Factories with mixed assembly lines still move parts in trolley trains drawn by a driver, who spends most of the shift waiting. They need a driverless towing vehicle (a tugger AGV) with three open shelves on its back for urgent boxes. It follows the 50 mm magnetic tape already on their floors and tops up at 24 V, 60 A floor charging plates.

The floors are dry, level concrete indoors, with people walking beside the route. The vehicle must release its train without help, and by hand when power fails. One person must be able to push a dead vehicle aside. Trolleys are pushed home by hand. Each has a cross bar of 60 × 20 mm flat steel, its underside 172 mm above the floor, which may not be drilled or welded; one coupling for it comes with each vehicle.

We sell about 100 a year through dealers, who service them with hand tools and common spares. Our works cuts, folds, machines, prints, casts, moulds, welds and coats, and regular suppliers cover gears, forgings, extrusions, stampings and electronics.

| Need | Target or limit |
|---|---|
| Train | 1,300 kg |
| Pull on hitch and coupling | 1,400 N |
| Speed | at least 1.4 m/s |
| Stop with full train | within 2.5 m |
| Shelf load | 20 kg each, boxes 600 × 400 × 120 mm |
| Length × width × height | at most 1,350 × 750 × 1,450 mm |
| Turning on the spot, no train | within 2.3 m |
| Empty mass | at most 400 kg |
| Floor sills | 5 mm |
| Full-train running between charges | at least 1 h |
| Safety | ISO 3691-4 |
| Works cost | at most 12,000 euros |

The designer's answer:

## What a full train asks of the tyre

I take 1,600 kg for vehicle and train, a start at 0.3 m/s² and 3% rolling resistance: 480 + 471 = 951 N. On a 250 mm wheel that is 119 Nm to start and 59 Nm to cruise.

The limit is grip. I estimate 1,850 N on the driven wheel. The hitch pulls 105 mm above the floor over a 630 mm wheelbase, which takes a sixth of the pull off that wheel. With friction of 0.6 the pull is 0.6 × 1,850 / 1.1 = 1,009 N. That is a thin margin, so weight and its place matter more than motor power. Full shelves ask for 36 N more, but their 60 kg adds 107 N of grip.

## One steered wheel, and weight kept on it

| Choice | Option | At the brief's limits | Result |
|---|---|---|---|
| Layout | Two driven wheels amidships, steering by speed difference | A drawbar at 60° pulls sideways with 1,212 N, 0.4 m behind the axle: 485 Nm. Wheels 0.4 m apart need 1,212 N each; 1,500 N of load grips 900 N | Slides |
| | One steered, driven nose wheel, two free tail wheels | The hitch is 73 mm behind the rear axle: 88 Nm, or 140 N at the nose | Chosen |
| Battery | Lithium, about 80 kg lighter | Takes 336 N off the driven wheel; pull falls to about 825 N | Needs ballast |
| | Lead, 24 V 120 Ah, 110 kg | Its weight is useful, and the 400 kg limit allows it | Chosen, also for cost |
| Motor place | Upright over the wheel | A 122 mm motor case won't pass the deck's 110 mm bore, which the cables need | Larger turntable |
| | Inside the hub | Leaves bore and tower free | Chosen |

The wheel steers ±90°, so the vehicle turns about the middle of its rear axle. The battery lies between the axles, and the electrics stand in a tower over the nose wheel.

Two castors, 376 mm apart, steady the nose. Rigid ones would lift the driven wheel on a sill. These have springs of 8.5 N/mm and 20 mm of travel. A 5 mm sill under both takes about 100 N off the driven wheel, which leaves 955 N of pull.

## Drive, brake and steering

| Axis | Needed | Given |
|---|---|---|
| Traction | 59 Nm cruising, 119 Nm starting | 3.8 Nm × 25 × 0.92 = 87 Nm rated, 175 Nm peak |
| Steering | 1,850 N × 0.6 × 20 mm = 22 Nm of tyre scrub, plus bearing drag | 80 Nm rated, 200 Nm peak |
| Hitch pin | its own weight and friction, with the train at rest; under the full pull 2 × 0.15 × 1,400 = 420 N would stall it | 200 N rated, 300 N peak |

Two 5:1 planetary stages share one fixed ring gear. The output sun passes about 36 Nm to three planets, 1,070 N a tooth and roughly 220 MPa at the root. Suns and planets are therefore case-hardened.

The 6 Nm spring-applied brake holds 150 Nm at the wheel, or 1,200 N. The tyre grips only 0.6 × 1,850 = 1,110 N, which slows 1,600 kg at 0.69 m/s²: 1.78 m from 1.57 m/s, plus 0.31 m for a 0.2 s reaction. A pull handle on the tower frees the brake through a Bowden cable.

A single leg of 25 mm plate carries the hub, so the tyre comes off the free side with the gear case shut. A 2 kN wheel load, doubled for sills, acts 66.5 mm from the leg's middle: 266 Nm. Beside the bore and screw holes 28 mm of width is left, so the stress is 266,000 / 2,917 = 91 MPa.

The steering pinion meets a 140-tooth gear that is also the turntable. Peak tooth force is 1,520 N; the gearbox's output bearings are rated for 3,200 N.

## Catching and dropping the trolley

An open hook could lose its eye over a sill. A 25 mm pin through two jaws can't. At 1,400 N over the 40 mm gap it bends with 14 Nm, or 9 MPa. An acetal funnel centres the eye, and a sensor reports it. A self-locking actuator lifts the pin 60 mm; without power, ten turns of a knob on the tail cover do the same.

The coupling clamps round the trolley's bar with four headed posts, so the bar isn't drilled. Its eye then sits midway between the jaws.

## Shelves over the battery

Shelves of 634 × 580 mm take a 600 × 400 box, and 166 mm between side rails lets a 120 mm box in. Welded shelving would need a jig; 28 mm pipe in bought clamp joints needs a saw. The rack lifts out of its four foot joints for battery exchange.

## Made a hundred times a year

This volume and the cost limit rule out dies and injection moulds.

| Pieces | Material | Process, and what it asks of the shape |
|---|---|---|
| Frame, jaws, cheeks | S235, mostly 6 and 15 mm | Laser, weld; flat outlines, 6 mm thick enough for M5 threads |
| Deck, fork leg | S235, 15 and 25 mm | Laser, then mill the seats |
| Panels, tower, door | DC01, 2 mm | Laser, fold; clinch nuts where threads are needed |
| Three shell covers | ABS, 3 mm | Vacuum forming; 3° draft, rounded shoulders |
| Spindle, hub cap | C45 | Turning; bearing seats of the spindle ground |
| Suns, planets | 16MnCr5 | Hob, case-harden, grind |
| Ring gear, motor shaft, rear axles | 42CrMo4 | Turning; ring teeth broached |
| Motor end shield | Aluminium 6061-T6 | Turning |
| Brake hood, splash lid | PA12 | Powder printing, for hollow shapes |
| Hitch funnel | Acetal | Milling from plate |
| Rack pipes | S235, 28 × 1 mm | Sawing, coating |

Motors, bearings, tyres, castors, slewing ring, hitch actuator, sensors and switchgear are bought.

## Leads that steer, and people nearby

Motor, encoder and brake leads run along the steering axis. A slack turn of 0.55 m between two clamps spreads 90° of steering to about 165° a metre. The Bowden cable follows the axis too and swivels at its handle.

A scanner watches ahead. A two-channel controller cuts the drives, the brake coil and the hitch supply. Nothing watches the sides, so wheel speed falls with steering angle, to 0.19 m/s at 90°. Nothing watches the tail either: the vehicle backs only while a person holds a button.

## Building and servicing

1. Weld and coat the frame; fit rear wheels, castors and hitch.
2. Build hub, leg, turntable and deck as one module and lower it in.
3. Fit side panels, battery, tower and its electrics, then the remaining panels and covers.
4. Fit console, door and scanner; set the rack into its foot joints and plug it in.

With the nose jacked up and a side panel off, the drive tyre's screws are reached through a side window and the tyre drops through the floor. A rear wheel drops from its slot once one nut is loose. Its tyre needs a press, so dealers must get the wheel complete as a spare.

## Check

| Target | Verdict |
|---|---|
| 1,300 kg train | To be tested: 1,009 N of grip for 951 N. With a worn tyre on a sill I estimate 880 N, a start at about 0.25 m/s². If the tyre slips, the nose needs ballast |
| 1,400 N pull | Met: 9 MPa in the pin, 35 MPa in the coupling's fork; with the vehicle turned 60°, 1,212 N × 175 mm / 1,927 mm³ = 110 MPa in the neck behind the eye; S235 yields at 235 MPa |
| 1.4 m/s | Met: 1.57 m/s; 1.51 with 5 mm worn off the tyre |
| Stop in 2.5 m | 2.09 m calculated; to be tested |
| Shelves | Boxes fit; 20 kg to be tested |
| Size | Met: 1,183 × 662 × 1,306 mm over grips, stubs and scanner hood |
| Turning in 2.3 m | Met: 2 × √(969² + 237²) = 1,995 mm over the scanner hood's corner, slowly |
| 400 kg | 306 kg estimated with coupling; to be weighed |
| 5 mm sills | Met for clearance: the lowest point, the charging collector, is 10 mm up. Climbing one with a full train is to be tested |
| 1 h running | 59 Nm at 120 rpm is 741 W; at 80% efficiency, with 4 A for the controls, about 43 A. 60% of 120 Ah lasts 1.7 h; to be tested |
| Pushed by one person | To be tested: 306 kg at 3% is 90 N, plus the drag of gears and motor |
| Tape and charging plates | Tape sensor and 60 A collector are fitted; tracking and contact to be tested on the buyer's floor |
| ISO 3691-4 | To be assessed before release: the safety functions' performance levels, and corners that swing at 0.3 m/s where nothing watches |
| 12,000 euros | Not costed: part prices and works hours must be added up first; lead battery, folded sheet, sawn pipe and bought joints serve it |

A trolley pushed home at 0.2 m/s may strike with an estimated 4.6 kN. In a coupling fork of 10 mm plate that would give 267 MPa at the tapped holes, above S235's yield of 235 MPa, and the fork could take a set. It is therefore 15 mm thick, on a stand 47 mm high that puts the eye midway between the jaws: 4,600 N × 59.5 mm / 2,400 mm³ = 114 MPa. A stiffer fork also makes the blow harder; if nothing but the fork gave, it would rise to 8.8 kN and 218 MPa, only 7% below yield on an estimated blow, so its strength isn't shown. Before release the coupling must stand trials with a loaded trolley that measure the blow; near 8.8 kN it needs a buffer.

Weak spots still open, to be put to the buyer:
- Automatic reversing would need a rear scanner and a tail stop button.
- The rack must come off before the battery.

design.py (build123d, millimetres) builds the pieces and their assembly, and ends with product, the parts list, where each made piece names the folder of its shop programs. Its other words: bodies: what moves as one, the first standing still; joins: how the copies of a body hold; joints: a tree, each at 0 in the pose drawn; stops: copies that meet at the end of a range; couples: gears, screws, belts and cables; rolls: how it runs on the floor; springs: their two ends; cables: drawn only; order: each copy with the way it comes from, and how far; show: about six seconds of the product at work; along: threaded on before the wire is fixed; beside: lies by the product; carries: the load of its use; yearly: how many are made in a year; spec: the ratings, loads, sizes and flows of such a product; drives: what moves each axis; tools: tool points with their payload. Part 1 of 6:

FILE: design.py
"""Tugger AGV for 1,300 kg trains, with a three-shelf pipe rack.

A tricycle: one steered hub drive under the control tower, two sprung castors beside it, two free wheels at the tail, and a powered hitch pin.
x runs forward from the rack's rear posts, y to the left, z up from the floor.
"""

import functools
import math

from build123d import *


SIDES = (1, -1)  # left, right
CLEARANCE = {3: 3.4, 4: 4.5, 5: 5.5, 6: 6.6, 8: 9, 10: 11, 12: 13.5}  # ISO 273
PITCH = {3: 0.5, 4: 0.7, 5: 0.8, 6: 1, 8: 1.25, 10: 1.5, 12: 1.75}
ACROSS_BENDS = {4: 5.2, 5: 6.5}  # wider holes, where bends lie between the screws
CLINCH_HOLE = 5.4  # for a self-clinching nut M4
INSERT_D, INSERT_L = 5, 8  # a heat-set insert M4
PRESS, HEAVY_PRESS = 0.04, 0.06  # by which a ground shaft is larger than its reamed or ground hole
BUSH_PRESS = 0.08  # for a turned one
DOWEL_GRIP = 0.03  # by which the reamer is smaller where a pin is pressed in
DOWEL_PLAY, DOWEL_FLOAT = 0.04, 1  # the second dowel of a pair stands in a slot: its play across, and each way along it
K5, N7 = 0.01, 0.02  # by which a shaft and a bore grip a bearing's turning ring; all ball bearings have C3 clearance
SLIP = 0.02  # the play of a bearing's other ring
BAND_T, BAND_PRESS, BAND_PLAY = 5, 0.1, 0.1  # a tyre's steel band, its grip where it is pressed on, and its play where it is bolted on
LEAD_IN = 0.5

# ---- Skin
HALF_WIDTH = 255
GROUND = 35  # underside of the body
BELT = 372  # where the yellow shell meets the grey panels
SHEET, SHEET_R = 2, 2  # all panels, and their inside bend radius
SEAM = 3
SHELL_WALL, SHELL_DRAFT = 3, 3
SHOULDER, SHOULDER_R = 42, 25  # the bevel between the shell's crown and its flanks
NOSE_ARC_CENTRE, NOSE_ARC_R, NOSE_ARC_SWEEP = (690, 355), 252, 97
TAIL_KNEE, TAIL_KNEE_SLOPE, TAIL_BROW = (135, 467), 22.5, (80, 424)
LID_X = (245, 666)  # seams of the battery lid
COWL_NOTCH_X, COWL_NOTCH_Y, COWL_NOTCH_R, COWL_NOTCH_TILT = 751, 214, 8, 45
COVER_SCREW_X, COVER_SCREW_RISE, COVER_HOLE = (155, 222, 310, 600, 715, 845), 14, 7  # the holes let the plastic grow
TAIL_X, TAIL_R, TAIL_SEAM_X = 10, 70, 206
BAND_Z, BAND_LEAN = (208, BELT - 2), 11
BUMPER_TOP, BUMPER_PEAK = 215, 287  # the tail bumper's upper edge sweeps up between these
BUMPER_SWEEP_X = (82, 135)
BUMPER_SLOT_X, BUMPER_SLOT_Z = (85, 150), 85
PANEL_GROMMET, FLOOR_GROMMET = 14, 20  # their holes
HITCH_MOUTH, HITCH_MOUTH_Z = (216, 60), 100  # the drawbar swings 60 degrees each way in it
BAND_SCREWS = [(130, 222), (192, 255)]
TAIL_SCREWS = [(190, 62), (105, 165)]
NOSE_X, NOSE_SEAM_X = 944, 871
NOSE_BUMPER_X, NOSE_BUMPER_TOP = 781, 140
NOSE_BUMPER_HOLE, NOSE_BUMPER_HOLE_D = (868, 66), 32
PANEL_SCREWS = [(240, 70), (240, 290), (845, 335)]
SIDE_SCREWS = [(x, z) for x in (550, 688) for z in (115, 174)] + [(782, 248)]
NOSE_SCREWS = [(881, 175), (881, 335)]
NOSE_BUMPER_SCREWS = [(805, 70), (865, 115)]
APRON_FOOT, APRON_LEAN, APRON_L, APRON_LIP, APRON_SCREW_Y = (NOSE_X + SHEET, BELT + 3), 38, 46, 22, (-150, 0, 150)
SLOPE_SCREW_AT, SLOPE_SCREW_Y = 32, 184  # up the apron's slope, and to each side
FLASHER, FLASHER_Y, FLASHER_Z, FLASHER_PITCH = (170, 22, 8), (-100, 100), 326, 150

# ---- Welded frame
PLATE, THICK = 6, 15
FRAME_Y = HALF_WIDTH - 3  # outer face of the side plates
INNER_Y = FRAME_Y - PLATE
FLOOR_TOP = GROUND + PLATE
FRAME_TOP = BELT - 1
REAR_WALL_X, MID_WALL_X, FRONT_WALL_X = 212, 572, NOSE_X - SHEET - PLATE  # rear faces
FRONT_WALL_Y = 200
SIDE_PLATE_X, SIDE_TAIL_TOP = (90, 889), 185
SIDE_WINDOWS = [(410, 195, 250, 190), (638, 161, 76, 142), (770, 161, 140, 142)]  # x, z, length, height; tyre screws, brake and encoder are reached through the front ones
WALL_WINDOW_Y, WALL_WINDOW = (-150, 0, 150), (100, 130)
WHEEL_WELL = (274, 340)  # the tyre, drawn off its rim, drops out through it
LEDGE_Y = 196
RAIL_T, RAIL_H, RAIL_X = 5, 28, (135, 865)  # the strips to which the shell is screwed
CHEEK_Y, CHEEK_Z, JAW_X = 135, (50, 140), 14
LOWER_JAW_Z, UPPER_JAW_Z, JAW_WAIST = 70, 125, (95, 76)
RAMP_H, RAMP_ANGLE = 10, 30  # at the mouth of each jaw

# ---- Support castors: they steady the nose's corners, and rise over sills while the drive wheel keeps its load
CASTOR_X, CASTOR_Y, CASTOR_BAY_D, CASTOR_TRAVEL = 870, 188, 94, 20
CASTOR_D, CASTOR_W, CASTOR_TRAIL, CASTOR_H, CASTOR_STEM = 50, 20, 18, 70, (12, 15)
CASTOR_CROWN, CASTOR_KINGPIN_D, CASTOR_AXLE_D = (55, 62), 12, 8
CASTOR_SPRING = (3, 32, 4, 55, 48)  # wire, outside, active coils, free and fitted length; 60 N at rest, 230 N at the stop
PLUNGER_COLLAR, PLUNGER_STOP_D, PLUNGER_PLAY, PLUNGER_WASHER = (32, 5), 25, 0.08, (8.4, 24, 2)
GUIDE, GUIDE_FLANGE, GUIDE_CIRCLE = (20, 32, 80), (42, 8), 43
GUIDE_Z = CASTOR_H + PLUNGER_COLLAR[1] + CASTOR_SPRING[4]
CASTOR_BRACKET_T, CASTOR_BRACKET_CORNER = 10, (842, 158)  # clear of the steered brake hood

# ---- Battery
BATTERY, BATTERY_X = (290, 404, 360), 395  # twelve 2 V cells in a steel case
ANGLE, ANGLE_T, ANGLE_LENGTH, BATTERY_PLAY = 25, 3, 360, 2
SIDE_STOP_X, SIDE_STOP_LENGTH = 320, 120
POLE_H, POLE_FUSE_H = 12, 20
PLUG, PLUG_X, PLUG_Z, PLUG_POLES = (55, 110, 25), 809, 505, 26  # the battery's plug and socket, behind the door on the tower's right wall
PLUG_HOLES = [(s * 20, -28) for s in SIDES]  # in the vehicle's half
TIE_Y, STRAP = 222, (36, 476)
BATTERY_TOP = FLOOR_TOP + BATTERY[2]

# ---- Rear wheels
REAR_X, REAR_TRACK, REAR_D, REAR_W, REAR_HUB_D = 125, 390, 160, 50, 120
REAR_BEARING, REAR_BEARING_GAP = (25, 52, 15), 16  # 6205
AXLE_THREAD, AXLE_PITCH, AXLE_COLLAR_D, AXLE_WASHER_T = 20, 1.5, 32, 3
AXLE_NUT, AXLE_LOCK_NUT_H = (AXLE_THREAD, 30, 18), 24  # ISO 4032 and ISO 10511
AXLE_ROOT = CHEEK_Y + THICK - REAR_TRACK / 2  # the cheek's outer face, from the wheel's middle
AXLE_SEAT = REAR_BEARING_GAP / 2 + REAR_BEARING[2]

# ---- Hitch
HITCH_X, HITCH_PIN_D, HITCH_STROKE = 52, 25, 60
BUSH_D, BUSH_COLLAR_D, BUSH_RISE = 32, 40, 30
JAW_TOP = UPPER_JAW_Z + THICK
CROSSHEAD_Z = JAW_TOP + BUSH_RISE
SHOULDER_SCREW = (10, 16)  # ISO 7379; the pin hangs on it with play, so that the actuator takes none of the pull
CYLINDER_X, CYLINDER_HOLES, CYLINDER_H, CYLINDER_ROD_D = 96, (28, 40), 140, 16
LEAD_SCREW, CYLINDER_MOTOR_AT, CYLINDER_GEARS = (12, 3), 38, (119, 127)  # Tr 12 x 3; the motor's distance from it, and the height of the gears between them
WINDER_RATIO, WINDER_D, WINDER_SQUARE, WINDER_KNOB, WINDER_KNOB_Z, WINDER_HOLE = 2, 10, (7, 12), (50, 22), 480, 16  # ten turns of the knob on the tail cover lift the pin without power
BRIDGE_T, BRIDGE_X, BRIDGE_Y, BRIDGE_FOOT = 5, (70, 160), 72, 115
BRIDGE_TOP = CROSSHEAD_Z + THICK + HITCH_STROKE + BRIDGE_T
BRIDGE_SCREWS = [(x, s * 101) for x in (85, 145) for s in SIDES]
FUNNEL_Z, FUNNEL_H = LOWER_JAW_Z + THICK, 39.5
FUNNEL_X, FUNNEL_Y, FUNNEL_ANGLE, FUNNEL_R = (20, 104), 108, 55, 10  # each flank's angle to the centre line
FUNNEL_PLAY = 0.8  # round a centred eye; backed home, its hole still clears the pin by 1.6
FUNNEL_SCREWS, FUNNEL_THREAD = [(x, s * y) for x, y in ((70, 75), (90, 30)) for s in SIDES], 28  # the inner two stand behind the places where the eye strikes
EYE_SENSOR, EYE_SENSOR_X, EYE_SENSOR_Z = (18, 50), 83, (FUNNEL_Z + UPPER_JAW_Z) / 2  # M18 x 1, EN 60947-5-2

# ---- Hub drive; stations run along the wheel's axis from its middle plane toward the motor
STEER_X, WHEEL_D, WHEEL_W, RIM_D = 755, 250, 80, 200
MODULE, SUN_TEETH, PLANET_TEETH, RING_TEETH, BACKLASH = 1.25, 18, 27, 72, 0.1
STAGE_RATIO = 1 + RING_TEETH / SUN_TEETH
ORBIT = MODULE * (SUN_TEETH + PLANET_TEETH) / 2
PLANET_W, PLANET_ANGLES, NEEDLE = 12.5, (0, 120, 240), (10, 14, 12)  # HK1012
THRUST_WASHER, PLANET_PLAY, PIN_HEAD = (10.1, 24, 1), 0.2, (16, 1.8)  # AS1024, on both sides of each planet
OUTPUT_STAGE, INPUT_STAGE = -40, -12
CARRIER_AT, CARRIER_T, CARRIER_D = -24, 11, 84
INPUT_STEM, OUTPUT_STEM_D, STEM_ROOT = (12, 42), 18, 0.4
STEM_RELIEF_D = 12.2  # the input stem is free under the seal and the bearing, whose seat it would swell
PULLER_NECK, THRUST_BUTTON = (16, 3), (4, 0.8)  # behind the input sun, and on the output sun
WHEEL_BEARING, WHEEL_BEARING_AT = (120, 150, 16), (-28, 12)  # 61824
HUB_SEAL, HUB_SEAL_AT = (125, 150, 12), 29
CIRCLIP, CIRCLIP_GROOVE_D = (125.4, 2.5), 117.4  # snap ring SW 120
RIM_AT, CAP_T, CAP_CIRCLE, CAP_DOWEL_ANGLES, FILLER_R = (-41, 42), 14, 175, (15, 195), 40
TYRE_FLANGE_BORE, TYRE_FLANGE_T = 144, 8
O_RING, O_RING_GROOVE, O_RING_GROOVE_D = (146, 2), (-36, -33.3), 146.9  # squeezed 23%
FILLER_WASHER = (6.2, 10, 1)  # DIN 7603
PILOT_BEARING = (10, 26, 8)  # 6000
SPINDLE_AT, SPINDLE_BORE, SPINDLE_WALL_AT = (-40, 106), 104, (4, 26)
RING_PLAY, RING_PIN_PLAY = 0.04, 0.2
SPINDLE_FLANGE_D, SPINDLE_FLANGE_AT, SPINDLE_CIRCLE, MOTOR_D = 158, (43, 54), 140, 122
SHAFT_SEAL, FRONT_BEARING, BACK_BEARING = (20, 32, 7), (20, 42, 12), (17, 35, 10)  # 6004, 6003
BACK_BEARING_AT, BEARING_BOSS_D = 97, 46
WAVE_SPRING, WAVE_GAP, WAVE_SQUEEZE = (28.5, 34.5, 0.4), 2, 0.2  # bore, outside and strip; it presses the rotor against the front bearing's shoulder
STACK_AT, STATOR_BORE, ROTOR_D, ROTOR_BORE = (37, 87), 61, 60, 25
LEAD_NOTCH, PHASE_AT, PHASE_X = (28, 14), 98.5, (-8, 0, 8)  # the motor's leads leave between end winding and shield
SHIELD_T, SHIELD_SPIGOT, SHIELD_CIRCLE = 8, 2, 113
BRAKE_AT = SPINDLE_AT[1] + SHIELD_T
BRAKE_D, BRAKE_L, BRAKE_CIRCLE, BRAKE_BORE, BRAKE_KEY = 87, 33, 72, 15, (5, 14)
BRAKE_HUB, BRAKE_CLIP, BRAKE_CLIP_GROOVE = (1, 20), (14.3, 18.7, 1), 1.1  # the hub's ends, between a shoulder and a circlip DIN 471 15 x 1
RELEASE_PIVOT, RELEASE_PIVOT_D, RELEASE_ARM, RELEASE_TRAVEL, RELEASE_STOP = 26, 4, 105, 18, (14, 4)  # the brake's hand release and its cable's stop
RELEASE_CRANK, RELEASE_SPIGOT = 22, (9.4, 4)  # the lever stands off the stop, to make room for its return spring
RELEASE_SPRING = (1, 12, 9, 52, RELEASE_PIVOT + RELEASE_CRANK - 2 - RELEASE_STOP[1])  # wire, outside, active coils, free and fitted length; 8 N at rest, 24 N pulled
ENCODER_AT, ENCODER_D, ENCODER_L, ENCODER_BORE, ENCODER_CIRCLE = BRAKE_AT + BRAKE_L, 36, 11, 8, 46
ENCODER_HUB_D, ENCODER_COLLAR = 14, 6
HOOD_D, HOOD_L, HOOD_WALL, HOOD_EAR, HOOD_CIRCLE = 102, 54, 2, 4, 112
HOOD_GROMMET, HOOD_GROMMET_AT, HOOD_GROMMET_ANGLE, HOOD_PAD = 8, BRAKE_L + 7, 22, 0.5

# ---- Steering
STEER_RANGE = 90
STEER_MODULE, GEAR_TEETH, PINION_TEETH, STEER_BACKLASH = 2, 140, 20, 0.15
GEAR_Z, GEAR_T, GEAR_BORE = 254, 20, 128
LEG_AT, LEG_T, LEG_W, LEG_FOOT_R, LEG_NOTCH = SPINDLE_FLANGE_AT[1], 25, 184, 84, (50, 42)
LEG_SCREW_X, LEG_DOWEL_X = (-80, -50, 50, 80), (-65, 65)
COUNTERBORE = (17.5, 11)  # for an M10 head
SLEW_Z, SLEW_H, SLEW_STEP = GEAR_Z + GEAR_T, 25, 3
SLEW_BORE, SLEW_RACE, SLEW_D, SLEW_INNER_CIRCLE, SLEW_OUTER_CIRCLE = 140, 190, 250, 165, 222
SLEW_DOWEL_L = 35  # the dowels guide the deck before the pinion's teeth meet the gear's
DECK_Z = SLEW_Z + SLEW_H
DECK_TOP = DECK_Z + THICK
DECK_X, DECK_Y, DECK_BORE = (582, 930), 241, 110
DECK_SCREWS = [(x, s * 222) for x in (610, 725, 860) for s in SIDES]
DECK_WINDOWS, DECK_HOLE = [(650, -140, 70, 90)], 12  # the holes take up the welded ledges' scatter
STOP_SLOT_W, STOP_SWEEP = 15, 93
PINION_ANGLE, PINION_Z, PINION_W, PINION_HUB_D = 135, GEAR_Z - 1, GEAR_T + 2, 26
PINION_REACH = STEER_MODULE * (GEAR_TEETH + PINION_TEETH) / 2
PINION_XY = (STEER_X + PINION_REACH * math.cos(math.radians(PINION_ANGLE)), PINION_REACH * math.sin(math.radians(PINION_ANGLE)))
GEARBOX_Z, GEARBOX_D, GEARBOX_FLANGE, GEARBOX_PILOT, GEARBOX_CIRCLE = DECK_Z + 5, 60, (86, 7), 60, 75  # size 70 planetary gearbox, its bearings in a long nose
GEARBOX_SHAFT_D, GEARBOX_SHOULDER, GEARBOX_SHAFT_L, PINION_KEY = 16, 20, 30, (5, 20)
STEER_MOTOR_H = 184
SPLASH_T, SPLASH_EAR, SPLASH_SCREWS = 3, 4, [(s * 72, 0) for s in SIDES]
CHUTE_Y, CHUTE_BEND_Z = 38, 304  # where the chute leaves the lid, and where the cables turn off the steering axis to run down it at 45 degrees
FORK_CLAMP, FORK_CLAMP_Z, PILLAR_D = (60, 30, 12), 315, 14  # between its screws, wide, high
PHASE_D, LEAD_D, BOWDEN_D = 6.5, 4, 5  # motor; encoder and brake; hand release
LEAD_X, BOWDEN_Y = (15, -15), 7  # their places in the fork's clamp
BOWDEN_R, BOWDEN_WIRE, BOWDEN_EYE = 65, 1.5, (8, 9)  # its bend radius and wire; the loose hole for it in that clamp, and where this lies

# ---- Control tower
TOWER_X, TOWER_Y, TOWER_TOP = (755, 915), 212, 945  # over console and door
TOWER_RETURN, TOWER_FOOT, CONSOLE_SKIRT = 30, 34, 24
TOWER_ARCH = (260, 425)  # width and top of the cable way in the rear wall
FOOT_BAR, FOOT_BAR_Y, FOOT_BAR_PITCH = (130, 24), 192, 100  # it presses a foot of the tower onto the deck
TOWER_SCREWS = [(sum(TOWER_X) / 2 + k * FOOT_BAR_PITCH / 2, s * FOOT_BAR_Y) for k in SIDES for s in SIDES]
CONSOLE_PLAY, FACIA = 1, (148, 400)
FACIA_TOP = TOWER_TOP + SHEET
DOOR_Y, DOOR_Z, DOOR_SWING = 188, (431, TOWER_TOP - CONSOLE_SKIRT - 1), 95
SILL_TOP, SILL_LIP_AT = DOOR_Z[0] - 2, 20  # the sill's lower edge runs on under the apron, to this far up the slope
SILL_SCREWS = [(s * 195, SILL_TOP - 8) for s in SIDES]
# Concealed hinges in the tower's left corner
HINGE_XY, HINGE_Z, HINGE_H, HINGE_PIN_D = (904, 200), (494, 860), (30, 50), 5  # the arm's height, and the block's
HINGE_BOW, HINGE_T, HINGE_FOOT_T = 27, 3, 5
HINGE_SCREWS, DOOR_SCREWS = [(-24, s * 19) for s in SIDES], [(-37, s * 8) for s in SIDES]  # from the pin: x and z in the wall, y and z in the door
CONSOLE_SCREW_X, CONSOLE_SCREW_Z = (780, 890), TOWER_TOP - 16
LATCH, BONDING_SCREW = (-160, 682), (98, 772)
LATCH_HEAD, LATCH_NECK, LATCH_SHAFT_D, LATCH_WING, LATCH_CAM = (28, 4), 16, 12, (48, 10, 14), (34, 16, 3)  # neck, shaft and cam lie behind the door
ISOLATOR, ISOLATOR_XZ, ISOLATOR_SHROUD, ISOLATOR_OUTPUT = (70, 76, 55), (835, 690), (16, 10), 20  # on the tower's right wall; its outputs lie this far below its middle
KNOB_Z, KNOB, SQUARE = 7, (48, 16, 9), 8  # the isolator's knob, and the square that drives it and the latch's cam
RACK_SOCKET, RELEASE_YZ = (190, 685), (110, 872)  # in the rear wall
ADJUSTER, ADJUSTER_HEAD, ADJUSTER_OUT = (6, 20), (9, 14, 10), 11  # the Bowden cable's barrel: its thread, its head with the socket's depth, and how far it is screwed out
FAN, FAN_L, FAN_HOLES, FAN_X, FAN_Z = 80, 25, 71.5, 824, (746, 838)
FILTER, FILTER_L, FILTER_HOLES, FILTER_PLACES = 118, 16, 105, [(-68, 494), (82, 494)]
OUTLET, OUTLET_L, OUTLET_PLACE = 92, 10, (-150, 872)
DISPLAY, DISPLAY_XY, DISPLAY_HOLES = (116, 200, 8), (843, -12), (102, 186)
BUTTON_HOLE = 22.3
STOP_XY, KEY_XY, LAMP_XY, AERIAL_XY, BUTTON_XY = (798, 150), (862, -176), (862, -140), (792, -160), [(868, 122), (868, 170)]
PULL_XY, PULL_PITCH = (771, -30), 128
CHASSIS_PLATE, CHASSIS_PLATE_Z, CHASSIS_STANDOFF = (350, 385), 635, 10
CHASSIS_SCREWS = [(s * 160, CHASSIS_PLATE_Z + k * 175) for k in SIDES for s in SIDES]
CHASSIS_X = TOWER_X[0] + SHEET + CHASSIS_STANDOFF  # back of the mounting plate
# Devices on the mounting plate: y, z, width, height, depth
INVERTER, STEER_DRIVER = (75, 535, 150, 120, 55), (-95, 520, 110, 80, 35)
CONTACTOR, CHARGE_CONTACTOR, FUSE = (137, 665, 64, 60, 60), (67, 665, 64, 60, 60), (5, 665, 30, 90, 35)
CABLE_CLAMP, CABLE_CLAMP_PITCH = (75, 467, 76, 12, 84), 92
DEVICE_EAR = 7  # from a device's edge to its screws
BOARD, BOARD_YZ, BOARD_STANDOFF = (130, 90, 1.6), (-85, 655), 10
BOARD_HOLES = [(u, s * v) for u, v in ((-60, 40), (-2, 22), (60, 40)) for s in SIDES]
# The board's sockets: place from its middle, and poles
SOCKETS = {"supply": (-46, 33, 2), "computer": (-31, 33, 3), "call unit": (-12, 33, 4), "start": (5, 33, 2), "eye sensor": (19, 33, 3), "fan 1": (33, 33, 2), "fan 2": (46, 33, 2),
           "hitch": (-44, -33, 4), "horn": (-28, -33, 2), "tag reader": (-12, -33, 4), "tape sensor": (7, -33, 4), "flasher 1": (23, -33, 2), "flasher 2": (35, -33, 2), "drives": (48, -33, 3),
           "hitch enable": (-33, -3, 2)}
SOCKET_H = 8
DIN_RAIL_Z, DIN_RAIL_L = 775, 280  # EN 60715, 35 x 7.5
# Modules on the rail: y, width, height, depth, terminals in a row
COMPUTER, SAFETY, CONVERTER, TERMINALS = (-95, 60, 100, 90, 5), (-18, 90, 100, 95, 9), (49, 40, 90, 90, 3), (98, 54, 50, 45, 5)

# ---- Scanner and floor sensors
SCREEN_X, SCREEN_TOP = (975, 1010), 290
BRACKET_T, BRACKET_Y = 5, 60
BRACKET_SCREWS = [(s * 40, z) for z in (85, 250) for s in SIDES]
SCREEN_SCREW_X, SCREEN_SCREW_Y = 990, (-40, 40)
LEVELLING = 2.5  # each way in the slots that level the beam: the panel's for pitch, the bracket's for roll
GUARD_Y, GUARD, GUARD_TOP = -64, (84, 345, 62), 278
GUARD_SCREWS = [(GUARD_Y + k * 140, GUARD_TOP - 22) for k in (-1, 0, 1)]
SCANNER, SCANNER_Z, SCANNER_BASE = (80, 80, 95), 82, 50
SCANNER_SCREWS = [(GUARD_Y + s * 30, SCANNER_Z + z) for z in (12, 38) for s in SIDES]
TAPE_SENSOR, TAPE_SENSOR_X = (26, 165, 15), 912
TAG_READER, TAG_READER_X = (70, 70, 22), 160
COLLECTOR, COLLECTOR_X, COLLECTOR_Y = (110, 120, 15), 400, 105  # its poles run between the wheels' tracks
SENSOR_RECESS = 4
HORN_XY = (690, -205)

# ---- Rack
PIPE_D, PIPE_WALL = 28, 1
RACK_L, RACK_Y = 670, 308
LEVELS = (652, 846, 1040)
FOOT_Z, LEG_X, STUB_L = 345, 262, 79
STUB_COLLAR = (46, 3, 16)  # flange, its thickness, and length
JOINT_D, JOINT_BARREL, JOINT_REACH, JOINT_SEAT = 33, 42, 58, 28  # a pipe ends JOINT_SEAT from the joint's centre
JOINT_BORE = PIPE_D - 0.06
BRACE_Z, BRACE_ANGLE, BRACE_SEAT = 425, 24, 46
UPRIGHT_Y = 152
HANDLE_RISE, HANDLE_LEAN, GRIP_L, SLEEVE = 232, 10, 108, (33, 91)
GATE_Z, GATE_Y = 988, (-17, -100)  # the two short rails under the front top rail end on uprights here
SHELF_T, SHELF_DROP, SHELF_GAP = 8, 16, 18
CLIP_W, CLIP_X, END_CLIP_Y = 24, (72, 345, RACK_L - 72), 30
CLIP_REACH, SHELF_PILOT = 31, 2.8  # from the rail's axis to the screw under the shelf
SIGNAL_X, SIGNAL_Z, SIGNAL_Y, SIGNAL_CLIP_Y = -24, (875, 1145), 92, 72
NUMBER_PLATE, NUMBER_PLATE_Z, NUMBER_HOLES = (140, 138), 955, (124, 122)
RADIO_Z, RADIO_SCREWS, LAMP_Z = 1060, [(-45, 1078), (45, 1078)], 1116
INCH_BUTTON = (1, -60, 1126)  # on the call unit's right side
RACK_LEAD_AT, TIE_X, TIE_ACROSS = 19, (540, 150), (230, 90)  # the lead's distance from the lowest rails' axes, and its ties along them

COUPLING_XY, COUPLING_TURN = (25, 725), -12
COUPLING_T, COUPLING_W, COUPLING_EYE, COUPLING_EYE_D = 10, 200, 335, 30  # the eye takes the hitch pin with 2.6 of play all round
NECK_X, NECK_W, EYE_R = 160, 34, 28
STAND, STAND_T = (85, 130, 47), 5
FORK_Y, FORK_ARM, FORK_T, POST, POST_X = 85, 40, 15, (36, 28), (-82, 4)  # a trolley pushed home would bend a thinner fork
# The posts' heads clamp the trolley's cross bar, a bright flat 60 x 20 to EN 10278, onto the fork. With its underside 172 above the floor it holds the eye in the middle of the jaws
POST_NECK, POST_COUNTERBORE = (25, 19.7), (15, 9)


# ================================================================ Helpers

MIN_Z = (Align.CENTER, Align.CENTER, Align.MIN)
MAX_Z = (Align.CENTER, Align.CENTER, Align.MAX)
UP, DOWN, FORE, AFT, LEFT, RIGHT = (0, 0, 1), (0, 0, -1), (1, 0, 0), (-1, 0, 0), (0, 1, 0), (0, -1, 0)


def sin(degrees):
    return math.sin(math.radians(degrees))


def cos(degrees):
    return math.cos(math.radians(degrees))


def circle_of(diameter, count, start=0):
    return [(diameter / 2 * cos(start + k * 360 / count), diameter / 2 * sin(start + k * 360 / count)) for k in range(count)]


def corners(a, b, centre=(0, 0)):
    return [(centre[0] + i * a / 2, centre[1] + k * b / 2) for i in SIDES for k in SIDES]


def seat(point, way, across=None):
    """A place whose z points along way."""
    return Location(Plane(origin=point, x_dir=across, z_dir=way))


def flank(y):
    """For a plate that is drawn in x and z, and whose left face lies at y."""
    return Location(Plane.XZ.offset(-y))


def wall(x):
    """For a plate that is drawn in y and z, and whose rear face lies at x."""
    return Location(Plane.YZ.offset(x))


def on_flanks(points, y):
    return [seat((x, s * y, z), (0, s, 0)) for s in SIDES for x, z in points]


def on_wall(points, x, way=FORE):
    return [seat((x, y, z), way) for y, z in points]


def on_level(points, z, way=UP):
    return [seat((x, y, z), way) for x, y in points]


def cut_circles(points, diameter):
    with Locations(*points):
        Circle(diameter / 2, mode=Mode.SUBTRACT)


def cut_windows(windows, radius=20):
    for u, v, width, height in windows:
        with Locations((u, v)):
            RectangleRounded(width, height, radius, mode=Mode.SUBTRACT)


def drill(seats, diameter, depth):
    with Locations(*seats):
        Cylinder(diameter / 2, depth, align=MAX_Z, mode=Mode.SUBTRACT)


def cut_slots(seats, diameter, play, depth):
    """Each runs along its seat's x."""
    for place in seats:
        with BuildSketch(Plane(place)) as sketch:
            SlotCenterToCenter(2 * play, diameter)
        extrude(sketch.sketch, amount=-depth, mode=Mode.SUBTRACT)


def cut_dowel_seats(points, z, diameter, depth):
    """A reamed hole locates the first dowel; the second stands in a slot that points at it, and only keeps the piece from turning."""
    hole, slot = (Vector(x, y, z) for x, y in points)
    drill([seat(hole, UP)], diameter, depth)
    cut_slots([seat(slot, UP, slot - hole)], diameter + DOWEL_PLAY, DOWEL_FLOAT, depth)


def tap_blind(seats, thread, depth):
    drill(seats, thread, depth)
    drill(seats, round(thread - PITCH[thread], 1), depth + 3 * PITCH[thread])


def block(x, y, z, mode=Mode.ADD):
    """A box between three pairs of coordinates."""
    with Locations((sum(x) / 2, sum(y) / 2, sum(z) / 2)):
        Box(abs(x[1] - x[0]), abs(y[1] - y[0]), abs(z[1] - z[0]), mode=mode)


def boss(seats, diameter, height):
    with Locations(*seats):
        Cylinder(diameter / 2, height, align=MIN_Z)


def half_section(outline):
    """The face to revolve about z, from (diameter, z) corners; a third number chamfers that corner."""
    plain = [Vector(p[0] / 2, 0, p[1]) for p in outline]
    points = []
    for k, (p, corner) in enumerate(zip(outline, plain)):
        ends = (plain[k - 1], plain[(k + 1) % len(plain)])
        points += [corner + (end - corner).normalized() * p[2] for end in ends] if len(p) > 2 else [corner]
    return Face(Wire.make_polygon(points))


def bent(points, thickness, radius):
    """The section of a bent sheet. The points follow one face, the metal lies to their left, radius is inside."""
    points = [Vector(*p) for p in points]
    ways = [(b - a).normalized() for a, b in zip(points, points[1:])]
    lefts = [Vector(-w.Y, w.X) for w in ways]
    edges = [Edge.make_line(points[k], points[k] + lefts[k] * thickness) for k in (0, -1)]
    for depth in (0, thickness):
        last = points[0] + lefts[0] * depth
        for corner, before, after, n0, n1 in zip(points[1:], ways, ways[1:], lefts, lefts[1:]):
            turn = math.atan2(before.cross(after).Z, before.dot(after))
            reach = radius + thickness if turn > 0 else -radius
            centre = corner - before * abs(reach * math.tan(turn / 2)) + n0 * reach
            start, middle, end = (centre - n * (reach - depth) for n in (n0, (n0 + n1).normalized(), n1))
            edges += [Edge.make_line(last, start), Edge.make_three_point_arc(start, middle, end)]
            last = end
        edges.append(Edge.make_line(last, points[-1] + lefts[-1] * depth))
    return Face(Wire(edges))


def fold(plane, points, span, thickness=SHEET, radius=SHEET_R):
    """Extrudes a bent section along the plane's normal, between two offsets."""
    extrude(plane.offset(span[0]) * bent(points, thickness, radius), amount=span[1] - span[0], dir=plane.z_dir)


def tray(length, width, depth):
    """A lid with its top on z = 0 and four flanges folded down."""
    a, b, bend = length / 2, width / 2, SHEET + SHEET_R
    fold(Plane.YZ, [(b, -depth), (b, 0), (-b, 0), (-b, -depth)], (bend - a, a - bend))
    fold(Plane.XZ, [(a, -depth), (a, 0), (-a, 0), (-a, -depth)], (bend - b, b - bend))


def tooth_points(module, teeth, thinning, tip, root):
    """(radius, angle) of the foot, the start of the involute, its middle and its tip on one 20 degree flank."""
    pitch = module * teeth / 2
    base = pitch * cos(20)
    involute = lambda r: math.sqrt((r / base) ** 2 - 1) - math.acos(base / r)
    half = lambda r: math.degrees((math.pi * module / 2 - thinning) / (2 * pitch) + involute(pitch) - involute(r))
    low, high = pitch - root * module, pitch + tip * module
    start = max(low, base)
    return [(low, half(start)), *((r, half(r)) for r in (start, (start + high) / 2, high))]


def gear_outline(module, teeth, thinning, tip=1, root=1.25):
    """A spur gear's face, with a tooth on +x."""
    foot, start, middle, top = tooth_points(module, teeth, thinning, tip, root)
    edges = []
    for k in range(teeth):
        at = lambda p, side, k=k: Vector(p[0] * cos(k * 360 / teeth + side * p[1]), p[0] * sin(k * 360 / teeth + side * p[1]))
        for side in SIDES:
            edges.append(Edge.make_three_point_arc(at(start, side), at(middle, side), at(top, side)))
            if start[0] > foot[0]:
                edges.append(Edge.make_line(at(foot, side), at(start, side)))
        edges.append(Edge.make_three_point_arc(at(top, -1), at(top, 0), at(top, 1)))
        edges.append(Edge.make_three_point_arc(at(foot, 1), at(foot, 0, k + 0.5), at(foot, -1, k + 1)))
    return Face(Wire(edges))


def cut_teeth(module, teeth, backlash, z0, z1):
    """Takes the tooth gaps out of a blank."""
    gaps = Face(Wire.make_circle(module * (teeth / 2 + 2)), [gear_outline(module, teeth, backlash).outer_wire()])
    extrude(Plane.XY.offset(z0) * gaps, amount=z1 - z0, dir=UP, mode=Mode.SUBTRACT)


# ================================================================ Standard parts


@functools.cache
def make_cap_screw(d, length):
    head, key = {3: (5.5, 2.5), 4: (7, 3), 5: (8.5, 4), 6: (10, 5), 8: (13, 6), 10: (16, 8), 12: (18, 10)}[d]
    with BuildPart() as part:
        revolve(half_section([(0, -length), (d, -length, 0.1 * d), (d, 0), (head, 0), (head, d, 0.1 * d), (0, d)]), Axis.Z)
        with BuildSketch(Plane.XY.offset(d)):
            RegularPolygon(key / 2, 6, major_radius=False)
        extrude(amount=-0.55 * d, mode=Mode.SUBTRACT)
    return part.part


@functools.cache
def make_button_screw(d, length):
    head, key = {4: (7.6, 2.5), 5: (9.5, 3), 6: (10.5, 4)}[d]
    with BuildPart() as part:
        with BuildSketch(Plane.XZ):
            with BuildLine():
                Polyline((0.38 * d, 0.55 * d), (0, 0.55 * d), (0, -length), (0.4 * d, -length), (d / 2, 0.1 * d - length), (d / 2, 0), (head / 2, 0), (head / 2, 0.08 * d))
                RadiusArc((head / 2, 0.08 * d), (0.38 * d, 0.55 * d), -head * 0.6)
            make_face()
        revolve(axis=Axis.Z)
        with BuildSketch(Plane.XY.offset(0.55 * d)):
            RegularPolygon(key / 2, 6, major_radius=False)
        extrude(amount=-0.35 * d, mode=Mode.SUBTRACT)
    return part.part


def make_flanged_screw(d, length, flange):
    """ISO 7380-2."""
    with BuildPart() as part:
        add(make_ring(d, flange, 0.2 * d))
        add(make_button_screw(d, length))
    return part.part


def make_shoulder_screw():
    d, length = SHOULDER_SCREW
    with BuildPart() as part:
        revolve(half_section([(0, -length - 13), (8, -length - 13, 0.8), (8, -length), (d, -length), (d, 0), (16, 0), (16, 7, 0.8), (0, 7)]), Axis.Z)
        with BuildSketch(Plane.XY.offset(7)):
            RegularPolygon(2.5, 6, major_radius=False)
        extrude(amount=-4.2, mode=Mode.SUBTRACT)
    return part.part


def make_tapping_screw():
    with BuildPart() as part:
        revolve(half_section([(0, -9.5), (0.7, -9.5), (3.5, -6.7), (3.5, 0), (6.6, 0), (6.6, 2.9, 1.1), (0, 2.9)]), Axis.Z)
        for size in ((3.6, 0.8), (0.8, 3.6)):
            with Locations((0, 0, 2.9)):
                Box(*size, 1.6, align=MAX_Z, mode=Mode.SUBTRACT)
    return part.part


def make_nut(d, flats, height):
    with BuildPart() as part:
        with BuildSketch():
            RegularPolygon(flats / 2, 6, major_radius=False)
            Circle(d / 2, mode=Mode.SUBTRACT)
        extrude(amount=height)
    return part.part


def make_lock_nut(d, flats, height, overall):
    """With a nylon insert."""
    with BuildPart() as part:
        add(make_nut(d, flats, height))
        revolve(half_section([(d, height), (0.94 * flats, height), (0.8 * flats, overall), (d, overall)]), Axis.Z)
    return part.part


def make_clinch_nut():
    with BuildPart() as part:
        revolve(half_section([(4, -0.9), (CLINCH_HOLE, -0.9), (CLINCH_HOLE, 0), (7.9, 0), (7.9, 2), (4, 2)]), Axis.Z)
    return part.part


def make_insert():
    with BuildPart() as part:
        revolve(half_section([(4, -INSERT_L), (INSERT_D, -INSERT_L), (INSERT_D, 0), (4, 0)]), Axis.Z)
    return part.part


def make_o_ring(bore, cord):
    with BuildPart() as part:
        Torus((bore + cord) / 2, cord / 2)
    return part.part


def make_ring(bore, outside, width):
    """Washers, standoffs, seals, needle bearings and the like, standing on z = 0."""
    with BuildPart() as part:
        revolve(half_section([(bore, 0), (outside, 0), (outside, width), (bore, width)]), Axis.Z)
    return part.part


def make_coil_spring(spring):
    wire, outside, _, _, fitted = spring
    return make_ring(outside - 2 * wire, outside, fitted)


def make_wave_spring():
    """Three waves."""
    bore, outside, strip = WAVE_SPRING
    rise = WAVE_GAP + WAVE_SQUEEZE - strip
    with BuildPart() as part:
        for start in (0, 180):
            for angle in range(start, start + 181, 10):
                with BuildSketch(Plane((0, 0, rise * (1 - cos(3 * angle)) / 2), (cos(angle), sin(angle), 0), (sin(angle), -cos(angle), 0))):
                    with Locations((bore / 2, 0)):
                        Rectangle((outside - bore) / 2, strip, align=Align.MIN)
            loft(ruled=True)
    return part.part


def race(size, play=0):
    """The inner ring's outside with the balls' groove, from z = 0 up."""
    d, middle, ball = size[0] + 0.32 * (size[1] - size[0]) + play, size[2] / 2, 0.1 * size[2]
    return [(d, 3 * play), (d, middle - ball), (d - ball, middle), (d, middle + ball), (d, size[2] - 3 * play)]


def make_inner_ring(size):
    bore, _, width = size
    with BuildPart() as part:
        revolve(half_section([(bore, 0, LEAD_IN), *race(size), (bore, width, LEAD_IN)]), Axis.Z)
    return part.part


def make_outer_ring(size):
    """With its balls and seals."""
    (_, outside, width), inside = size, race(size, 0.1)
    lip = outside - 0.25 * (outside - size[0])
    with BuildPart() as part:
        revolve(half_section([*inside, (lip, inside[-1][1]), (lip, width), (outside, width), (outside, 0), (lip, 0), (lip, inside[0][1])]), Axis.Z)
    return part.part


def make_pin(d, length):
    with BuildPart() as part:
        revolve(half_section([(0, 0), (d, 0, 0.1 * d), (d, length, 0.1 * d), (0, length)]), Axis.Z)
    return part.part


def make_rod(d, length):
    with BuildPart() as part:
        Cylinder(d / 2, length, align=MAX_Z)
    return part.part


def key_outline(size, radius):
    """A DIN 6885 key that lies along z on the +x side of a shaft, 3 mm deep."""
    with BuildSketch(Plane.YZ.offset(radius - 3)) as sketch:
        SlotOverall(size[1], size[0], rotation=90)
    return sketch.sketch


def make_key(size, radius):
    with BuildPart() as part:
        extrude(key_outline(size, radius), amount=size[0])
    return part.part


def make_tyre_band(bore, width):
    inside, outside = bore - BAND_PRESS, bore + 2 * BAND_T
    with BuildPart() as part:
        revolve(half_section([(inside, -width / 2, 1), (outside, -width / 2), (outside, width / 2), (inside, width / 2, 1)]), Axis.Z)
    return part.part


def make_grommet(hole, wall):
    """For a wall that lies under z = 0."""
    lip, bore = hole + 5, hole - 4
    with BuildPart() as part:
        revolve(half_section([(bore, -wall - 2), (hole, -wall - 2), (hole + 2, -wall), (hole, -wall), (hole, 0), (lip, 0), (lip, 2, 1), (bore, 2)]), Axis.Z)
    return part.part


def make_set_screw(d, length):
    with BuildPart() as part:
        revolve(half_section([(0, -length), (d, -length, 0.15 * d), (d, 0), (0, 0)]), Axis.Z)
        with BuildSketch():
            RegularPolygon(d / 4, 6, major_radius=False)
        extrude(amount=-0.4 * d, mode=Mode.SUBTRACT)
    return part.part


def make_tyre(outside, bore, width):
    """The polyurethane tread on a tyre's band."""
    inside = bore + 2 * BAND_T
    with BuildPart() as part:
        revolve(half_section([(inside, -width / 2), (outside, -width / 2), (outside, width / 2), (inside, width / 2)]), Axis.Z)
        fillet(part.edges().filter_by(GeomType.CIRCLE).group_by(SortBy.RADIUS)[-1], width / 10)
    return part.part


# ================================================================ Shell


def flank_plane(side, inset=0):
    """The shell's leaning flank: x forward, z outward, the origin on the belt line."""
    outward = Vector(0, side * cos(SHELL_DRAFT), sin(SHELL_DRAFT))
    return Plane(origin=Vector(0, side * HALF_WIDTH, BELT) - outward * inset, x_dir=FORE, z_dir=outward)


def cover_seats(stations):
    return [flank_plane(s).location * Pos(x, -s * COVER_SCREW_RISE) for s in SIDES for x in stations]


@functools.cache
def shell_body(inset):
    """The wedge that rises from the tail and rolls over at the nose; it reaches below the belt line."""
    base = BELT - 80
    with BuildPart() as part:
        with BuildSketch(Plane.XZ):
            with BuildLine():
                nose = CenterArc(NOSE_ARC_CENTRE, NOSE_ARC_R, 0, NOSE_ARC_SWEEP)
                back = TangentArc(nose @ 1, TAIL_KNEE, tangent=nose % 1)
                brow = TangentArc(back @ 1, TAIL_BROW, tangent=back % 1)
                tail = Line(brow @ 1, brow @ 1 + (brow % 1) * 200)
                Polyline(tail @ 1, ((tail @ 1).X, 0), ((nose @ 0).X, 0), nose @ 0)
            make_face()
            if inset:
                offset(amount=-inset, kind=Kind.INTERSECTION)
        extrude(amount=HALF_WIDTH + 50, both=True)
        for side in SIDES:
            split(bisect_by=flank_plane(side, inset), keep=Keep.BOTTOM)
        split(bisect_by=Plane.XY.offset(base))
        flanks = part.faces().filter_by(lambda f: abs(f.normal_at().Y) > 0.9)
        chamfer([e for f in flanks for e in f.edges() if e.center().Z > base + 5], SHOULDER - inset * (2 - math.sqrt(2)))
        creases = [e for e in part.edges() if e.center().Z > base + 5 and e.bounding_box().size.Y < SHOULDER / 2 and abs(e.center().Y) > HALF_WIDTH / 2]
        fillet(creases, SHOULDER_R - inset)
    return part.part


def shell_between(x0, x1):
    add(shell_body(0))
    add(shell_body(SHELL_WALL), mode=Mode.SUBTRACT)
    block((x0 + SEAM / 2, x1 - SEAM / 2), (-2 * HALF_WIDTH, 2 * HALF_WIDTH), (BELT, TOWER_TOP), Mode.INTERSECT)
    drill(cover_seats([x for x in COVER_SCREW_X if x0 < x < x1]), COVER_HOLE, 2 * SHELL_WALL)


WINDER_X = CYLINDER_X + CYLINDER_MOTOR_AT


def make_tail_cover():
    """The hitch's hand spindle comes up through it"""
    with BuildPart() as part:
        shell_between(0, LID_X[0])
        with Locations(seat((WINDER_X, 0, TAIL_KNEE[1] - SHELL_WALL / 2), (-sin(TAIL_KNEE_SLOPE), 0, cos(TAIL_KNEE_SLOPE)))):
            Cylinder(WINDER_HOLE / 2, 4 * SHELL_WALL, mode=Mode.SUBTRACT)
    return part.part


def make_battery_lid():
    with BuildPart() as part:
        shell_between(*LID_X)
    return part.part


COWL_NOTCH = Plane(origin=(COWL_NOTCH_X, 0, NOSE_ARC_CENTRE[1] + math.sqrt(NOSE_ARC_R**2 - (COWL_NOTCH_X - NOSE_ARC_CENTRE[0]) ** 2)),
                   x_dir=(cos(COWL_NOTCH_TILT), 0, -sin(COWL_NOTCH_TILT)), z_dir=(sin(COWL_NOTCH_TILT), 0, cos(COWL_NOTCH_TILT)))


def make_cowl():
    """Its two cheeks run down on either side of the tower."""
    with BuildPart() as part:
        shell_between(LID_X[1], 2 * NOSE_X)
        with BuildSketch(COWL_NOTCH):
            RectangleRounded(2 * NOSE_ARC_R, 2 * COWL_NOTCH_Y, COWL_NOTCH_R, align=(Align.MIN, Align.CENTER))
        extrude(amount=NOSE_ARC_R / 2, both=True, mode=Mode.SUBTRACT)
    return part.part


# ================================================================ Panels and bumpers

SKIN_Y = FRAME_Y + SHEET
FOOT_X = (LEG_X, RACK_L)
FLASHER_SCREWS = [(y + s * FLASHER_PITCH / 2, FLASHER_Z) for y in FLASHER_Y for s in SIDES]
APRON_SCREWS = [(y, BELT - APRON_LIP + 8) for y in APRON_SCREW_Y]

NOSE_CABLE_HOLE = (0, FLASHER_Z)


def make_side_panel():
    """With their collars slid out, it swings from under the rack's stubs, which lie in its notches."""
    x0, x1, step = TAIL_SEAM_X + SEAM, NOSE_SEAM_X - SEAM / 2, (NOSE_BUMPER_X - SEAM, NOSE_BUMPER_TOP + SEAM)
    with BuildPart() as part:
        with BuildSketch() as sketch:
            Polygon((x0, GROUND), (step[0], GROUND), step, (x1, step[1]), (x1, BAND_Z[1]), (x0, BAND_Z[1]), align=None)
            fillet(sketch.vertices(), 3)
            cut_circles(PANEL_SCREWS + SIDE_SCREWS, CLEARANCE[5])
            with Locations(*[(x, BELT) for x in FOOT_X]):
                SlotCenterToCenter(2 * (BELT - FOOT_Z), PIPE_D + 2, rotation=90, mode=Mode.SUBTRACT)
        extrude(amount=SHEET)
    return part.part


def make_tail_band():
    """The grey waist of the tail: upright at the sides, leaning forward at the back."""
    leaning = Plane(origin=(TAIL_X + SHEET + 0.5, 0, BAND_Z[0]), x_dir=(cos(BAND_LEAN), 0, -sin(BAND_LEAN)), z_dir=(sin(BAND_LEAN), 0, cos(BAND_LEAN)))
    with BuildPart() as form:
        with BuildSketch(leaning):
            RectangleRounded(4 * TAIL_SEAM_X, 2 * FRAME_Y, TAIL_R - SHEET, align=(Align.MIN, Align.CENTER))
        extrude(amount=BELT, both=True)
        block((0, TAIL_SEAM_X), (-HALF_WIDTH, HALF_WIDTH), BAND_Z, Mode.INTERSECT)
    outside = [f for f in form.faces() if abs(f.normal_at().Z) < 0.9 and f.normal_at().X < 0.9]
    with BuildPart() as part:
        add(Solid.thicken(Shell(outside), -SHEET))
        drill(on_flanks(BAND_SCREWS, FRAME_Y), CLINCH_HOLE, SHEET)
    return part.part


def make_tail_bumper():
    with BuildPart() as part:
        fold(Plane.XY, [(TAIL_SEAM_X, SKIN_Y), (TAIL_X, SKIN_Y), (TAIL_X, -SKIN_Y), (TAIL_SEAM_X, -SKIN_Y)], (GROUND, BUMPER_PEAK), radius=TAIL_R - SHEET)
        with BuildSketch(Plane.XZ):
            with BuildLine():
                rise = TangentArc((BUMPER_SWEEP_X[0], BUMPER_TOP), (BUMPER_SWEEP_X[1], (BUMPER_TOP + BUMPER_PEAK) / 2 - 5), tangent=FORE)
                crest = TangentArc(rise @ 1, (TAIL_SEAM_X, BUMPER_PEAK - 1), tangent=rise % 1)
                Polyline(crest @ 1, (TAIL_SEAM_X, BELT), (0, BELT), (0, BUMPER_TOP), rise @ 0)
            make_face()
            with Locations((sum(BUMPER_SLOT_X) / 2, BUMPER_SLOT_Z)):
                SlotOverall(BUMPER_SLOT_X[1] - BUMPER_SLOT_X[0], 8)
        extrude(amount=HALF_WIDTH, both=True, mode=Mode.SUBTRACT)
        with BuildSketch(Plane.YZ):
            with Locations((0, HITCH_MOUTH_Z)):
                RectangleRounded(*HITCH_MOUTH, 12)
        extrude(amount=JAW_X, mode=Mode.SUBTRACT)
        drill(on_flanks(TAIL_SCREWS, SKIN_Y), ACROSS_BENDS[5], SHEET)
        drill(on_flanks(BAND_SCREWS, SKIN_Y), ACROSS_BENDS[4], SHEET)
    return part.part


def nose_line(start):
    """The outside of the nose, whose bevelled corners follow the shell's shoulders."""
    right = [(start, -SKIN_Y), (NOSE_X - SHOULDER, -SKIN_Y), (NOSE_X, SHOULDER - SKIN_Y)]
    return right + [(x, -y) for x, y in reversed(right)]


def make_nose_panel():
    with BuildPart() as part:
        fold(Plane.XY, nose_line(NOSE_SEAM_X + SEAM / 2), (NOSE_BUMPER_TOP + SEAM, BAND_Z[1]), radius=SHOULDER_R - SHEET)
        drill(on_flanks(NOSE_SCREWS, SKIN_Y), ACROSS_BENDS[5], SHEET)
        drill(on_wall(BRACKET_SCREWS[2:], NOSE_X), CLEARANCE[6], SHEET)
        drill(on_wall(FLASHER_SCREWS + APRON_SCREWS, NOSE_X), CLINCH_HOLE, SHEET)
        drill(on_wall([(y, FLASHER_Z) for y in FLASHER_Y] + [NOSE_CABLE_HOLE], NOSE_X), PANEL_GROMMET, SHEET)
    return part.part


def make_nose_bumper():
    with BuildPart() as part:
        fold(Plane.XY, nose_line(NOSE_BUMPER_X), (GROUND, NOSE_BUMPER_TOP), radius=SHOULDER_R - SHEET)
        drill(on_flanks([NOSE_BUMPER_HOLE], SKIN_Y), NOSE_BUMPER_HOLE_D, SHEET)
        drill(on_flanks(NOSE_BUMPER_SCREWS, SKIN_Y), ACROSS_BENDS[5], SHEET)
        drill(on_wall(BRACKET_SCREWS[:2], NOSE_X), CLEARANCE[6], SHEET)
    return part.part


def on_slope(along, under=0):
    """x and z of a point up the apron's slope, and under its face."""
    return APRON_FOOT[0] - along * sin(APRON_LEAN) - under * cos(APRON_LEAN), APRON_FOOT[1] + along * cos(APRON_LEAN) - under * sin(APRON_LEAN)


def slope_seats(under=0):
    x, z = on_slope(SLOPE_SCREW_AT, under)
    return [seat((x, s * SLOPE_SCREW_Y, z), (cos(APRON_LEAN), 0, sin(APRON_LEAN))) for s in SIDES]


def make_apron():
    """The slope from the tower's door down to the nose panel."""
    with BuildPart() as part:
        fold(Plane.XZ, [(APRON_FOOT[0], BELT - APRON_LIP), APRON_FOOT, on_slope(APRON_L)], (-TOWER_Y, TOWER_Y))
        drill(on_wall(APRON_SCREWS, APRON_FOOT[0]), CLEARANCE[4], SHEET)
        drill(slope_seats(), ACROSS_BENDS[4], SHEET)
    return part.part


def make_flasher():
    with BuildPart() as part:
        with BuildSketch():
            SlotOverall(*FLASHER[:2])
        extrude(amount=FLASHER[2])
        fillet(part.faces().sort_by(Axis.Z)[-1].edges(), 3)
        drill(on_level([(s * FLASHER_PITCH / 2, 0) for s in SIDES], FLASHER[2]), CLEARANCE[4], FLASHER[2])
    return part.part


# ================================================================ Frame

TIE_RODS = [(BATTERY_X, s * TIE_Y) for s in SIDES]
COLLECTOR_SCREWS = corners(COLLECTOR[0] - 20, COLLECTOR[1] - 20, (COLLECTOR_X, COLLECTOR_Y))
CASTORS = [(CASTOR_X, s * CASTOR_Y) for s in SIDES]
GUIDE_SCREWS = circle_of(GUIDE_CIRCLE, 4, 45)
TAPE_SCREWS = [(TAPE_SENSOR_X, s * (TAPE_SENSOR[1] / 2 - 10)) for s in SIDES]
TAG_SCREWS = [(TAG_READER_X, s * (TAG_READER[1] / 2 - 8)) for s in SIDES]
FLOOR_CABLE_HOLES = [(BATTERY_X + BATTERY[0] / 2 - 50, TIE_Y), (TAPE_SENSOR_X + 2, -112)]


def nose_corner(side, x, y):
    """Two corners that cut a plate back behind the nose's bevel."""
    return [(x - SHOULDER, side * y), (x, side * (y - SHOULDER))][::-side]


def make_floor():
    with BuildPart() as part:
        with BuildSketch():
            Polygon((REAR_WALL_X, -INNER_Y), *nose_corner(-1, FRONT_WALL_X, INNER_Y), *nose_corner(1, FRONT_WALL_X, INNER_Y), (REAR_WALL_X, INNER_Y), align=None)
            cut_windows([(STEER_X, 0, *WHEEL_WELL)])
            cut_circles(FLOOR_CABLE_HOLES, FLOOR_GROMMET)
            cut_circles(TIE_RODS, CLEARANCE[6])
            cut_circles(CASTORS, CASTOR_BAY_D)
            cut_circles(COLLECTOR_SCREWS + TAPE_SCREWS, 5)
        extrude(amount=PLATE)
    return part.part


def make_side_plate():
    (x0, x1), step = SIDE_PLATE_X, TAIL_SEAM_X + 1
    with BuildPart() as part:
        with BuildSketch() as sketch:
            Polygon((x0, GROUND), (x1, GROUND), (x1, FRAME_TOP), (step, FRAME_TOP), (step, SIDE_TAIL_TOP), (x0, SIDE_TAIL_TOP), align=None)
            fillet(sketch.vertices(), 4)
            cut_windows(SIDE_WINDOWS)
            cut_circles(PANEL_SCREWS + SIDE_SCREWS + TAIL_SCREWS + NOSE_BUMPER_SCREWS, 5)
            cut_circles(NOSE_SCREWS, 5)
            cut_circles([(x, FOOT_Z) for x in FOOT_X], CLEARANCE[12])
        extrude(amount=PLATE)
    return part.part


def bulkhead(top, window_z):
    with BuildSketch() as sketch:
        with Locations((0, (FLOOR_TOP + top) / 2)):
            Rectangle(2 * INNER_Y, top - FLOOR_TOP)
        cut_windows([(y, window_z, *WALL_WINDOW) for y in WALL_WINDOW_Y])
    return sketch.sketch


def make_rear_wall():
    with BuildPart() as part:
        extrude(bulkhead(FRAME_TOP - 10, 255), amount=PLATE)
    return part.part


def make_mid_wall():
    with BuildPart() as part:
        extrude(bulkhead(DECK_Z, 175), amount=PLATE)
    return part.part


def make_front_wall():
    with BuildPart() as part:
        with BuildSketch():
            with Locations((0, (GROUND + DECK_Z) / 2)):
                RectangleRounded(2 * FRONT_WALL_Y, DECK_Z - GROUND, 4)
            cut_circles(BRACKET_SCREWS, 6)
        extrude(amount=PLATE)
    return part.part


def make_ledge():
    """The left one; the right one is the same, turned over."""
    with BuildPart() as part:
        with BuildSketch():
            x0 = MID_WALL_X + PLATE
            Polygon((x0, LEDGE_Y), (FRONT_WALL_X - 60, LEDGE_Y), (FRONT_WALL_X - 30, LEDGE_Y - 30), (FRONT_WALL_X, LEDGE_Y - 30),
                    *nose_corner(1, FRONT_WALL_X, INNER_Y), (x0, INNER_Y), align=None)
            cut_circles([p for p in DECK_SCREWS if p[1] > 0], 10)
        extrude(amount=THICK / 2, both=True)
    return part.part


def make_cover_rail():
    with BuildPart() as part:
        with BuildSketch():
            with Locations((sum(RAIL_X) / 2, 0)):
                RectangleRounded(RAIL_X[1] - RAIL_X[0], RAIL_H + 1.1, 3)
            cut_circles([(x, 0) for x in COVER_SCREW_X], 5)
        extrude(amount=-RAIL_T)
    return part.part


def make_cheek():
    """The axle drops out of its slot."""
    with BuildPart() as part:
        with BuildSketch() as sketch:
            with Locations(((JAW_X + REAR_WALL_X) / 2, sum(CHEEK_Z) / 2)):
                Rectangle(REAR_WALL_X - JAW_X, CHEEK_Z[1] - CHEEK_Z[0])
            fillet(sketch.vertices().group_by(Axis.X)[0], 8)
            with Locations((REAR_X, REAR_D / 4)):
                SlotCenterToCenter(REAR_D / 2, AXLE_THREAD + 0.5, rotation=90, mode=Mode.SUBTRACT)
        extrude(amount=THICK)
    return part.part


LOWER_RAMP = Plane((JAW_X, 0, THICK - RAMP_H), z_dir=(-sin(RAMP_ANGLE), 0, cos(RAMP_ANGLE)))
UPPER_RAMP = Plane((JAW_X, 0, RAMP_H), z_dir=(-sin(RAMP_ANGLE), 0, -cos(RAMP_ANGLE)))


def make_lower_jaw():
    """Its waist leaves room for the axle nuts."""
    x, y = JAW_WAIST
    half = [(JAW_X, -CHEEK_Y), (x, -CHEEK_Y), (x, -y), (REAR_WALL_X, -y)]
    with BuildPart() as part:
        with BuildSketch() as sketch:
            Polygon(*half, *[(u, -v) for u, v in reversed(half)], align=None)
            fillet([v for v in sketch.vertices() if v.X == x and abs(v.Y) == y], 12)
            cut_circles([(HITCH_X, 0)], BUSH_D)
            cut_circles(FUNNEL_SCREWS, CLEARANCE[8])
            cut_circles(TAG_SCREWS, 5)
        extrude(amount=THICK)
        split(bisect_by=LOWER_RAMP, keep=Keep.BOTTOM)
    return part.part


TAG_CABLE_HOLE = (185, -110)


def make_upper_jaw():
    with BuildPart() as part:
        with BuildSketch():
            with Locations(((JAW_X + REAR_WALL_X) / 2, 0)):
                Rectangle(REAR_WALL_X - JAW_X, 2 * CHEEK_Y)
            cut_circles([(HITCH_X, 0)], BUSH_D)
            cut_circles([TAG_CABLE_HOLE], 18)
            cut_circles(BRIDGE_SCREWS, 6)
        extrude(amount=THICK)
        split(bisect_by=UPPER_RAMP, keep=Keep.BOTTOM)
    return part.part


# ================================================================ Support castors


def make_castor_bracket():
    """The left one, welded into the corner between side plate and front wall; the right one is the same, turned over."""
    (x0, y0), x1 = CASTOR_BRACKET_CORNER, SIDE_PLATE_X[1]
    with BuildPart() as part:
        with BuildSketch() as sketch:
            Polygon((x0, y0), (FRONT_WALL_X, y0), (FRONT_WALL_X, FRONT_WALL_Y), (x1, INNER_Y), (x0, INNER_Y), align=None)
            fillet([v for v in sketch.vertices() if (v.X, v.Y) == CASTOR_BRACKET_CORNER], 10)
            cut_circles(CASTORS[:1], GUIDE[1] + 0.5)
            cut_circles([(CASTOR_X + x, CASTOR_Y + y) for x, y in GUIDE_SCREWS], 5)
        extrude(amount=CASTOR_BRACKET_T / 2, both=True)
    return part.part


def make_castor_guide():
    (bore, d, length), (flange, t) = GUIDE, GUIDE_FLANGE
    with BuildPart() as part:
        with BuildSketch():
            RectangleRounded(flange, flange, 5)
            cut_circles(GUIDE_SCREWS, CLEARANCE[5])
            cut_circles([(0, 0)], bore)
        extrude(amount=t)
        revolve(half_section([(bore, t), (d, t), (d, length, LEAD_IN), (bore, length)]), Axis.Z)
    return part.part


PLUNGER_L = GUIDE_Z + GUIDE[2] - CASTOR_H
